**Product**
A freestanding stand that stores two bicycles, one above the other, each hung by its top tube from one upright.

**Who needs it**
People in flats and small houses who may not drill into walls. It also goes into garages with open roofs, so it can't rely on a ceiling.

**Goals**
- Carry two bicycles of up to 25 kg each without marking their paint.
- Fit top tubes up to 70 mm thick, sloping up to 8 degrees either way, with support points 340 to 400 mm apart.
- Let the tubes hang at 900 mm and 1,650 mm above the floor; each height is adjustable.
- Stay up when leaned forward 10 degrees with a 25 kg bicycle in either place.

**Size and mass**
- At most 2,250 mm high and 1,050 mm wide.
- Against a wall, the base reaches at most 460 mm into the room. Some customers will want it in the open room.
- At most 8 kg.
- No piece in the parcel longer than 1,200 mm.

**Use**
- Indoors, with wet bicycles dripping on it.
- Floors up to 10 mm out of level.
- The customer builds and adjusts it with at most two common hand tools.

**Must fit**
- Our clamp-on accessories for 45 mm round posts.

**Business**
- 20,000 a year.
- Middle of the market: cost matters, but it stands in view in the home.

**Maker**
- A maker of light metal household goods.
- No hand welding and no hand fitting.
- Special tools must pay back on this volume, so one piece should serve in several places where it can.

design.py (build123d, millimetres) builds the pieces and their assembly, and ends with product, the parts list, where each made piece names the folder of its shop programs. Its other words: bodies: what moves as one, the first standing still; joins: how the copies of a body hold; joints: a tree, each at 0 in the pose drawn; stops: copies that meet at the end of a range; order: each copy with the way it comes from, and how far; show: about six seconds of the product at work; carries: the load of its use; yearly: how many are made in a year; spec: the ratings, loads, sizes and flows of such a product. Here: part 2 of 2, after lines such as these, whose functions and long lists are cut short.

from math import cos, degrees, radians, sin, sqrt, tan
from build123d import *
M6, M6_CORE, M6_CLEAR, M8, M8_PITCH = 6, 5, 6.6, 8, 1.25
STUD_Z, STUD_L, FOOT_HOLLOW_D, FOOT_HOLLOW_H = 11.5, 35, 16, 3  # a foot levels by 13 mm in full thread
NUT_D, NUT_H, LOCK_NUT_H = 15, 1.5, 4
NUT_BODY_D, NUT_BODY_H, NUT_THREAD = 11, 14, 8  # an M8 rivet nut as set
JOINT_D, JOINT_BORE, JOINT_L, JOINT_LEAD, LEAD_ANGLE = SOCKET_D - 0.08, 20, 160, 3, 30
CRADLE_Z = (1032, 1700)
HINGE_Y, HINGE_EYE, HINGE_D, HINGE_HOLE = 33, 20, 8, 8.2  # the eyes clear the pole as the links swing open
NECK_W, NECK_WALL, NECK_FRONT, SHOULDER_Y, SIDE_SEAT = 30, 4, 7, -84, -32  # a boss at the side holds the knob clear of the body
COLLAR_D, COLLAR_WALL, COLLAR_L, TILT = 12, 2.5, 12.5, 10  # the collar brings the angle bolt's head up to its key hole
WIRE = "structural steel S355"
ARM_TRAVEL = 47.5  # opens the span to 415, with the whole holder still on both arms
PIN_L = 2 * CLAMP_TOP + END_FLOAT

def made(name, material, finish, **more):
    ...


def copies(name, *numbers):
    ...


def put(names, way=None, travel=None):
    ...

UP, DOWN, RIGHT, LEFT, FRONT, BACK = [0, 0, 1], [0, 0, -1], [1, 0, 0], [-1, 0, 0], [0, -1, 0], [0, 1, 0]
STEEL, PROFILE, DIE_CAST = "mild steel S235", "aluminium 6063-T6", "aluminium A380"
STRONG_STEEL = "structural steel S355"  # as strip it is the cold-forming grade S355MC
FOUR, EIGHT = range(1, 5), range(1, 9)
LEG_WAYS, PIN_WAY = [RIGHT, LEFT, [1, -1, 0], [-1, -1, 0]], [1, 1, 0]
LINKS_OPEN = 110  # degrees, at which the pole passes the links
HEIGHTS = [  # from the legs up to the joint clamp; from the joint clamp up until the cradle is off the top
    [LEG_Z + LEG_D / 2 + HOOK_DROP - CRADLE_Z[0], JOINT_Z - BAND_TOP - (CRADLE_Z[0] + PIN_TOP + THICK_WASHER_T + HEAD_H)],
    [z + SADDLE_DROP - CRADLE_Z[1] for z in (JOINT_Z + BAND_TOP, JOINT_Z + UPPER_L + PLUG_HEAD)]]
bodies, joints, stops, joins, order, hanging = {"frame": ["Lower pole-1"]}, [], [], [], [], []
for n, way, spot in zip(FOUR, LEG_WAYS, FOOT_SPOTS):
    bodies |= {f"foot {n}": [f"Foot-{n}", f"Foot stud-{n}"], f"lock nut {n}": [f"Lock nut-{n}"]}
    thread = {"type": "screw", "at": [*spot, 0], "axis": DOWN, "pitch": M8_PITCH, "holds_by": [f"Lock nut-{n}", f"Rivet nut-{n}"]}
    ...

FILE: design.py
for n, name, z, height in zip((1, 2), ("lower", "upper"), CRADLE_Z, HEIGHTS):
    pair, hub_at = (2 * n - 1, 2 * n), [0, SHOULDER_Y, z]
    bodies[f"{name} clamp"] = [f"{piece}-{n}" for piece in (
        "Clamp body", "Hinge pin", "Hinge clip", "Pivot pin", "Pin washer", "Pin bolt", "Clamp bolt", "Cradle plate", "Clinch nut", "Saddle",
        "Clamp knob", "Collar", "Centre bolt", "Angle bolt", "Hub cap")]
    bodies[f"{name} clamp"] += copies("Clamp link", *pair) + copies("Hub washer", n, n + 2) + copies("Hub spring washer", n, n + 2)
    bodies[f"{name} holder"] = [f"Tilt plate-{n}", f"Arm spacer-{n}", f"Arm holder-{n}"]
    joints += [
        {"name": f"{name} height", "type": "slide", "on": "frame", "moves": f"{name} clamp", "at": [0, 0, z], "axis": UP, "range": height,
         "comes_out": name == "upper", "holds_by": [f"Clamp body-{n}", f"{name.title()} pole-1"]},
        {"name": f"{name} tilt", "type": "hinge", "on": f"{name} clamp", "moves": f"{name} holder", "at": hub_at, "axis": FRONT,
         "range": [-TILT, TILT], "holds_by": [f"Collar-{n}", f"Tilt plate-{n}"]}]
    stops += [{"joint": f"{name} tilt", "at": at, "between": [f"Tilt plate-{n}", f"Angle bolt-{n}"]} for at in (-TILT, TILT)]
    for k, side, way, presser in zip(pair, ("right", "left"), (RIGHT, LEFT), ("Arm spacer", "Arm holder")):
        bodies[f"{name} {side} arm"] = [f"{piece}-{k}" for piece in (
            "Arm loop", "Arm web", "Hook bracket", "Hook", "Hook pad", "Hook washer", "Hook bolt")]
        joints.append({"name": f"{name} {side} span", "type": "slide", "on": f"{name} holder", "moves": f"{name} {side} arm", "at": hub_at,
                       "axis": way, "range": [0, ARM_TRAVEL], "holds_by": [f"Arm loop-{k}", f"{presser}-{n}"]})
        stops += [{"joint": f"{name} {side} span", "at": at, "between": [f"{piece}-{k}", f"Tilt plate-{n}"]}
                  for at, piece in ((0, "Arm web"), (ARM_TRAVEL, "Arm loop"))]
    joins += [[f"Saddle-{n}", f"Cradle plate-{n}", "stake"], [f"Clinch nut-{n}", f"Cradle plate-{n}", "press"],
              [f"Hub cap-{n}", f"Cradle plate-{n}", "snap"], [f"Joint clamp-{n}", f"{name.title()} pole-1", "clamp"],
              [f"{name.title()} pole-1", "Inner joint-1", "clamp"], [f"Clamp knob-{n}", f"Clamp bolt-{n}", "overmould"]]
    order += [
        {"group": f"{name} knob", "steps": [put([f"Clamp bolt-{n}"]), put([f"Clamp knob-{n}"], LEFT, 10)]},
        {"group": f"{name} plate", "steps": [put([f"Cradle plate-{n}"]), put([f"Clinch nut-{n}"], BACK, 5), put([f"Saddle-{n}"], UP, 15)]},
        {"group": f"{name} cradle", "steps": [
            put([f"Clamp body-{n}"]), put([f"@{name} plate"], FRONT, 70), put([f"Tilt plate-{n}"], FRONT, 10), put([f"@arm {pair[0]}"], FRONT, 30),
            put([f"Arm spacer-{n}"], FRONT, 20), put([f"@arm {pair[1]}"], FRONT, 30),
            put([f"Collar-{n}"], FRONT, 20), put([f"Arm holder-{n}"], FRONT, 20),
            *[put(copies(washers, n, n + 2), FRONT, 10) for washers in ("Hub washer", "Hub spring washer")],
            put([f"Centre bolt-{n}", f"Angle bolt-{n}"], FRONT, 40), put([f"Hub cap-{n}"], FRONT, 40),
            *[put([f"@hook {k}"], DOWN, 50) for k in pair], *[put(copies(piece, *pair), FRONT, 20) for piece in ("Hook washer", "Hook bolt")]]}]
    hanging += [  # a cradle goes on from the side; its links come pinned to it and only swing shut
        put([f"@{name} cradle"], LEFT, 70),
        put(copies("Clamp link", *pair), BACK, 30) | {"turn": {"at": [0, HINGE_Y, z], "axis": UP, "angle": LINKS_OPEN}},
        put([f"Hinge pin-{n}"], UP, 40), put([f"Hinge clip-{n}"], BACK, 15),
        put([f"Pivot pin-{n}"]) | {"path": [[0, 0, -PIN_L - 0.5], [40, 0, 0]]},  # in over the saddle, then up
        put([f"Pin washer-{n}"], UP, 10), put([f"Pin bolt-{n}"], UP, 15), put([f"@{name} knob"], LEFT, 50)]

product = {
    "name": "Stand for two bicycles",
    "yearly": 20000,
    "pieces": {
        **made("Upper base plate", STRONG_STEEL, "#6f7575 paint"), **made("Lower base plate", STRONG_STEEL, "black paint"),
        **made("Leg", STRONG_STEEL, "black paint", set=True), **made("Leg brace", PROFILE, "aluminium"),
        **made("Leg plug", "TPE", "black plastic"), **made("Foot", "rubber NR", "black rubber"),
        **made("Lower pole", PROFILE, "aluminium"), **made("Upper pole", PROFILE, "aluminium"), **made("Inner joint", PROFILE, "aluminium"),
        **made("Top cap", "TPE", "dark grey plastic"), **made("Joint clamp", DIE_CAST, "black paint"),
        **made("Clamp body", DIE_CAST, "aluminium"), **made("Clamp link", DIE_CAST, "aluminium"),
        **made("Arm holder", DIE_CAST, "aluminium"), **made("Arm spacer", DIE_CAST, "aluminium"),
        **made("Pivot pin", "bolt steel 23MnB4", "zinc steel"), **made("Cradle plate", STRONG_STEEL, "black paint"),
        **made("Saddle", "PA6", "black plastic", set=True), **made("Tilt plate", STRONG_STEEL, "zinc steel"), **made("Collar", STEEL, "zinc steel"),
        **made("Hub cap", "ABS", "#686b69 plastic"), **made("Clamp knob", "PA6", "black plastic"),
        **made("Arm loop", WIRE, "chrome"), **made("Arm web", WIRE, "chrome"), **made("Hook bracket", STRONG_STEEL, "chrome"),
        **made("Hook", STRONG_STEEL, "chrome"), **made("Hook pad", "TPE", "#6c7672 plastic"),
        "Rivet nut": {"bought": "knurled flat-head rivet nut M8, grip 0.5 to 3", "material": STEEL, "finish": "zinc steel", "grams": 6, "threads": [
            {"male": False, "d": M8, "pitch": M8_PITCH, "from": [0, 0, NUT_H + NUT_BODY_H - NUT_THREAD], "to": [0, 0, NUT_H + NUT_BODY_H]}]},
        "Safety pin": {"bought": "spring pin ISO 8752 6 x 40", "material": "spring steel", "finish": "zinc steel", "grams": 6},
        "Hinge pin": {"bought": "grooved clevis pin 8 x 36, grip 32.5", "material": "free-cutting steel 11SMnPb30",
                      "finish": "zinc steel", "grams": 18},
        "Pin washer": {"bought": "thick washer DIN 7349 M6", "material": STEEL, "finish": "zinc steel", "grams": 5},
        "Hook washer": {"bought": "toothed lock washer DIN 6797 M6", "material": "spring steel", "finish": "zinc steel", "grams": 0.3},
        "Pinch bolt": {"bought": "ISO4762 M6x25", "finish": "zinc steel"},
        **{name: {"bought": size, "finish": "zinc steel"} for name, size in {
            "Lock nut": "ISO4035 M8", "Foot stud": f"ISO4017 M8x{STUD_L}", "Leg washer": "ISO7089 M6", "Spring washer": "DIN137 M6",
            "Leg bolt": "ISO4762 M6x45", "Pole bolt": "ISO4762 M6x30 with locking patch", "Hinge clip": "DIN6799 7", "Pin bolt": "ISO4762 M6x10",
            "Clamp bolt": "ISO4762 M6x35 with knurled head", "Hub washer": "ISO7089 M6", "Centre bolt": "ISO4762 M6x30", "Angle bolt": "ISO4762 M6x25",
            "Hub spring washer": "DIN137 M6", "Clinch nut": "CLINCH M6", "Hook bolt": "ISO4762 M6x10"}.items()}},
    "bodies": bodies,
    "joins": joins + [["Safety pin-1", "Lower pole-1", "press"], ["Top cap-1", "Upper pole-1", "press"]],
    "joints": joints,
    "stops": stops + [
        {"joint": "lower height", "at": HEIGHTS[0][0], "between": ["Hook pad-1", "Leg-3"]},
        {"joint": "lower height", "at": HEIGHTS[0][1], "between": ["Pin bolt-1", "Joint clamp-1"]},
        {"joint": "upper height", "at": HEIGHTS[1][0], "between": ["Saddle-2", "Joint clamp-2"]}],
    "order": order + [
        {"group": "column", "steps": [
            put(["Lower pole-1"]), put(["Safety pin-1"], PIN_WAY, 50), put(["Joint clamp-1"], UP, 20), put(["Upper base plate-1"], DOWN, 10),
            put(copies("Pole bolt", *FOUR), DOWN, 35)]},
        {"group": "top", "steps": [
            put(["Upper pole-1"]), put(["Joint clamp-2"], DOWN, 20), put(["Inner joint-1"], DOWN, JOINT_L),
            put(["Pinch bolt-2"], RIGHT, 35), put(["Top cap-1"], UP, 15)]},
        put(["Lower base plate-1"]), *[put([f"@leg {n}"], UP, 40) for n in FOUR], put(["@column"], UP, 30),
        put(copies("Leg washer", *EIGHT), UP, 10), put(copies("Spring washer", *EIGHT), UP, 10), put(copies("Leg bolt", *EIGHT), UP, 55),
        put(["@top"], UP, JOINT_L), put(["Pinch bolt-1"], RIGHT, 35), *hanging],
    "show": [
        {"move": {"upper height": -400, "lower height": -200}, "seconds": 1.5},
        {"move": {f"{name} {side} span": ARM_TRAVEL for name in ("lower", "upper") for side in ("right", "left")}, "seconds": 1},
        {"move": {"upper tilt": TILT, "lower tilt": -TILT}, "seconds": 1},
        {"move": {"upper tilt": -TILT, "lower tilt": TILT}, "seconds": 1},
        {"move": {joint["name"]: 0 for joint in joints if joint["type"] != "screw"}, "seconds": 1.5}],
    "carries": [{"on": copies("Hook pad", 1, 2), "newtons": 245}, {"on": copies("Hook pad", 3, 4), "newtons": 245}],  # 25 kg a cradle
    "spec": {"size": [910, None, 1760]},
}
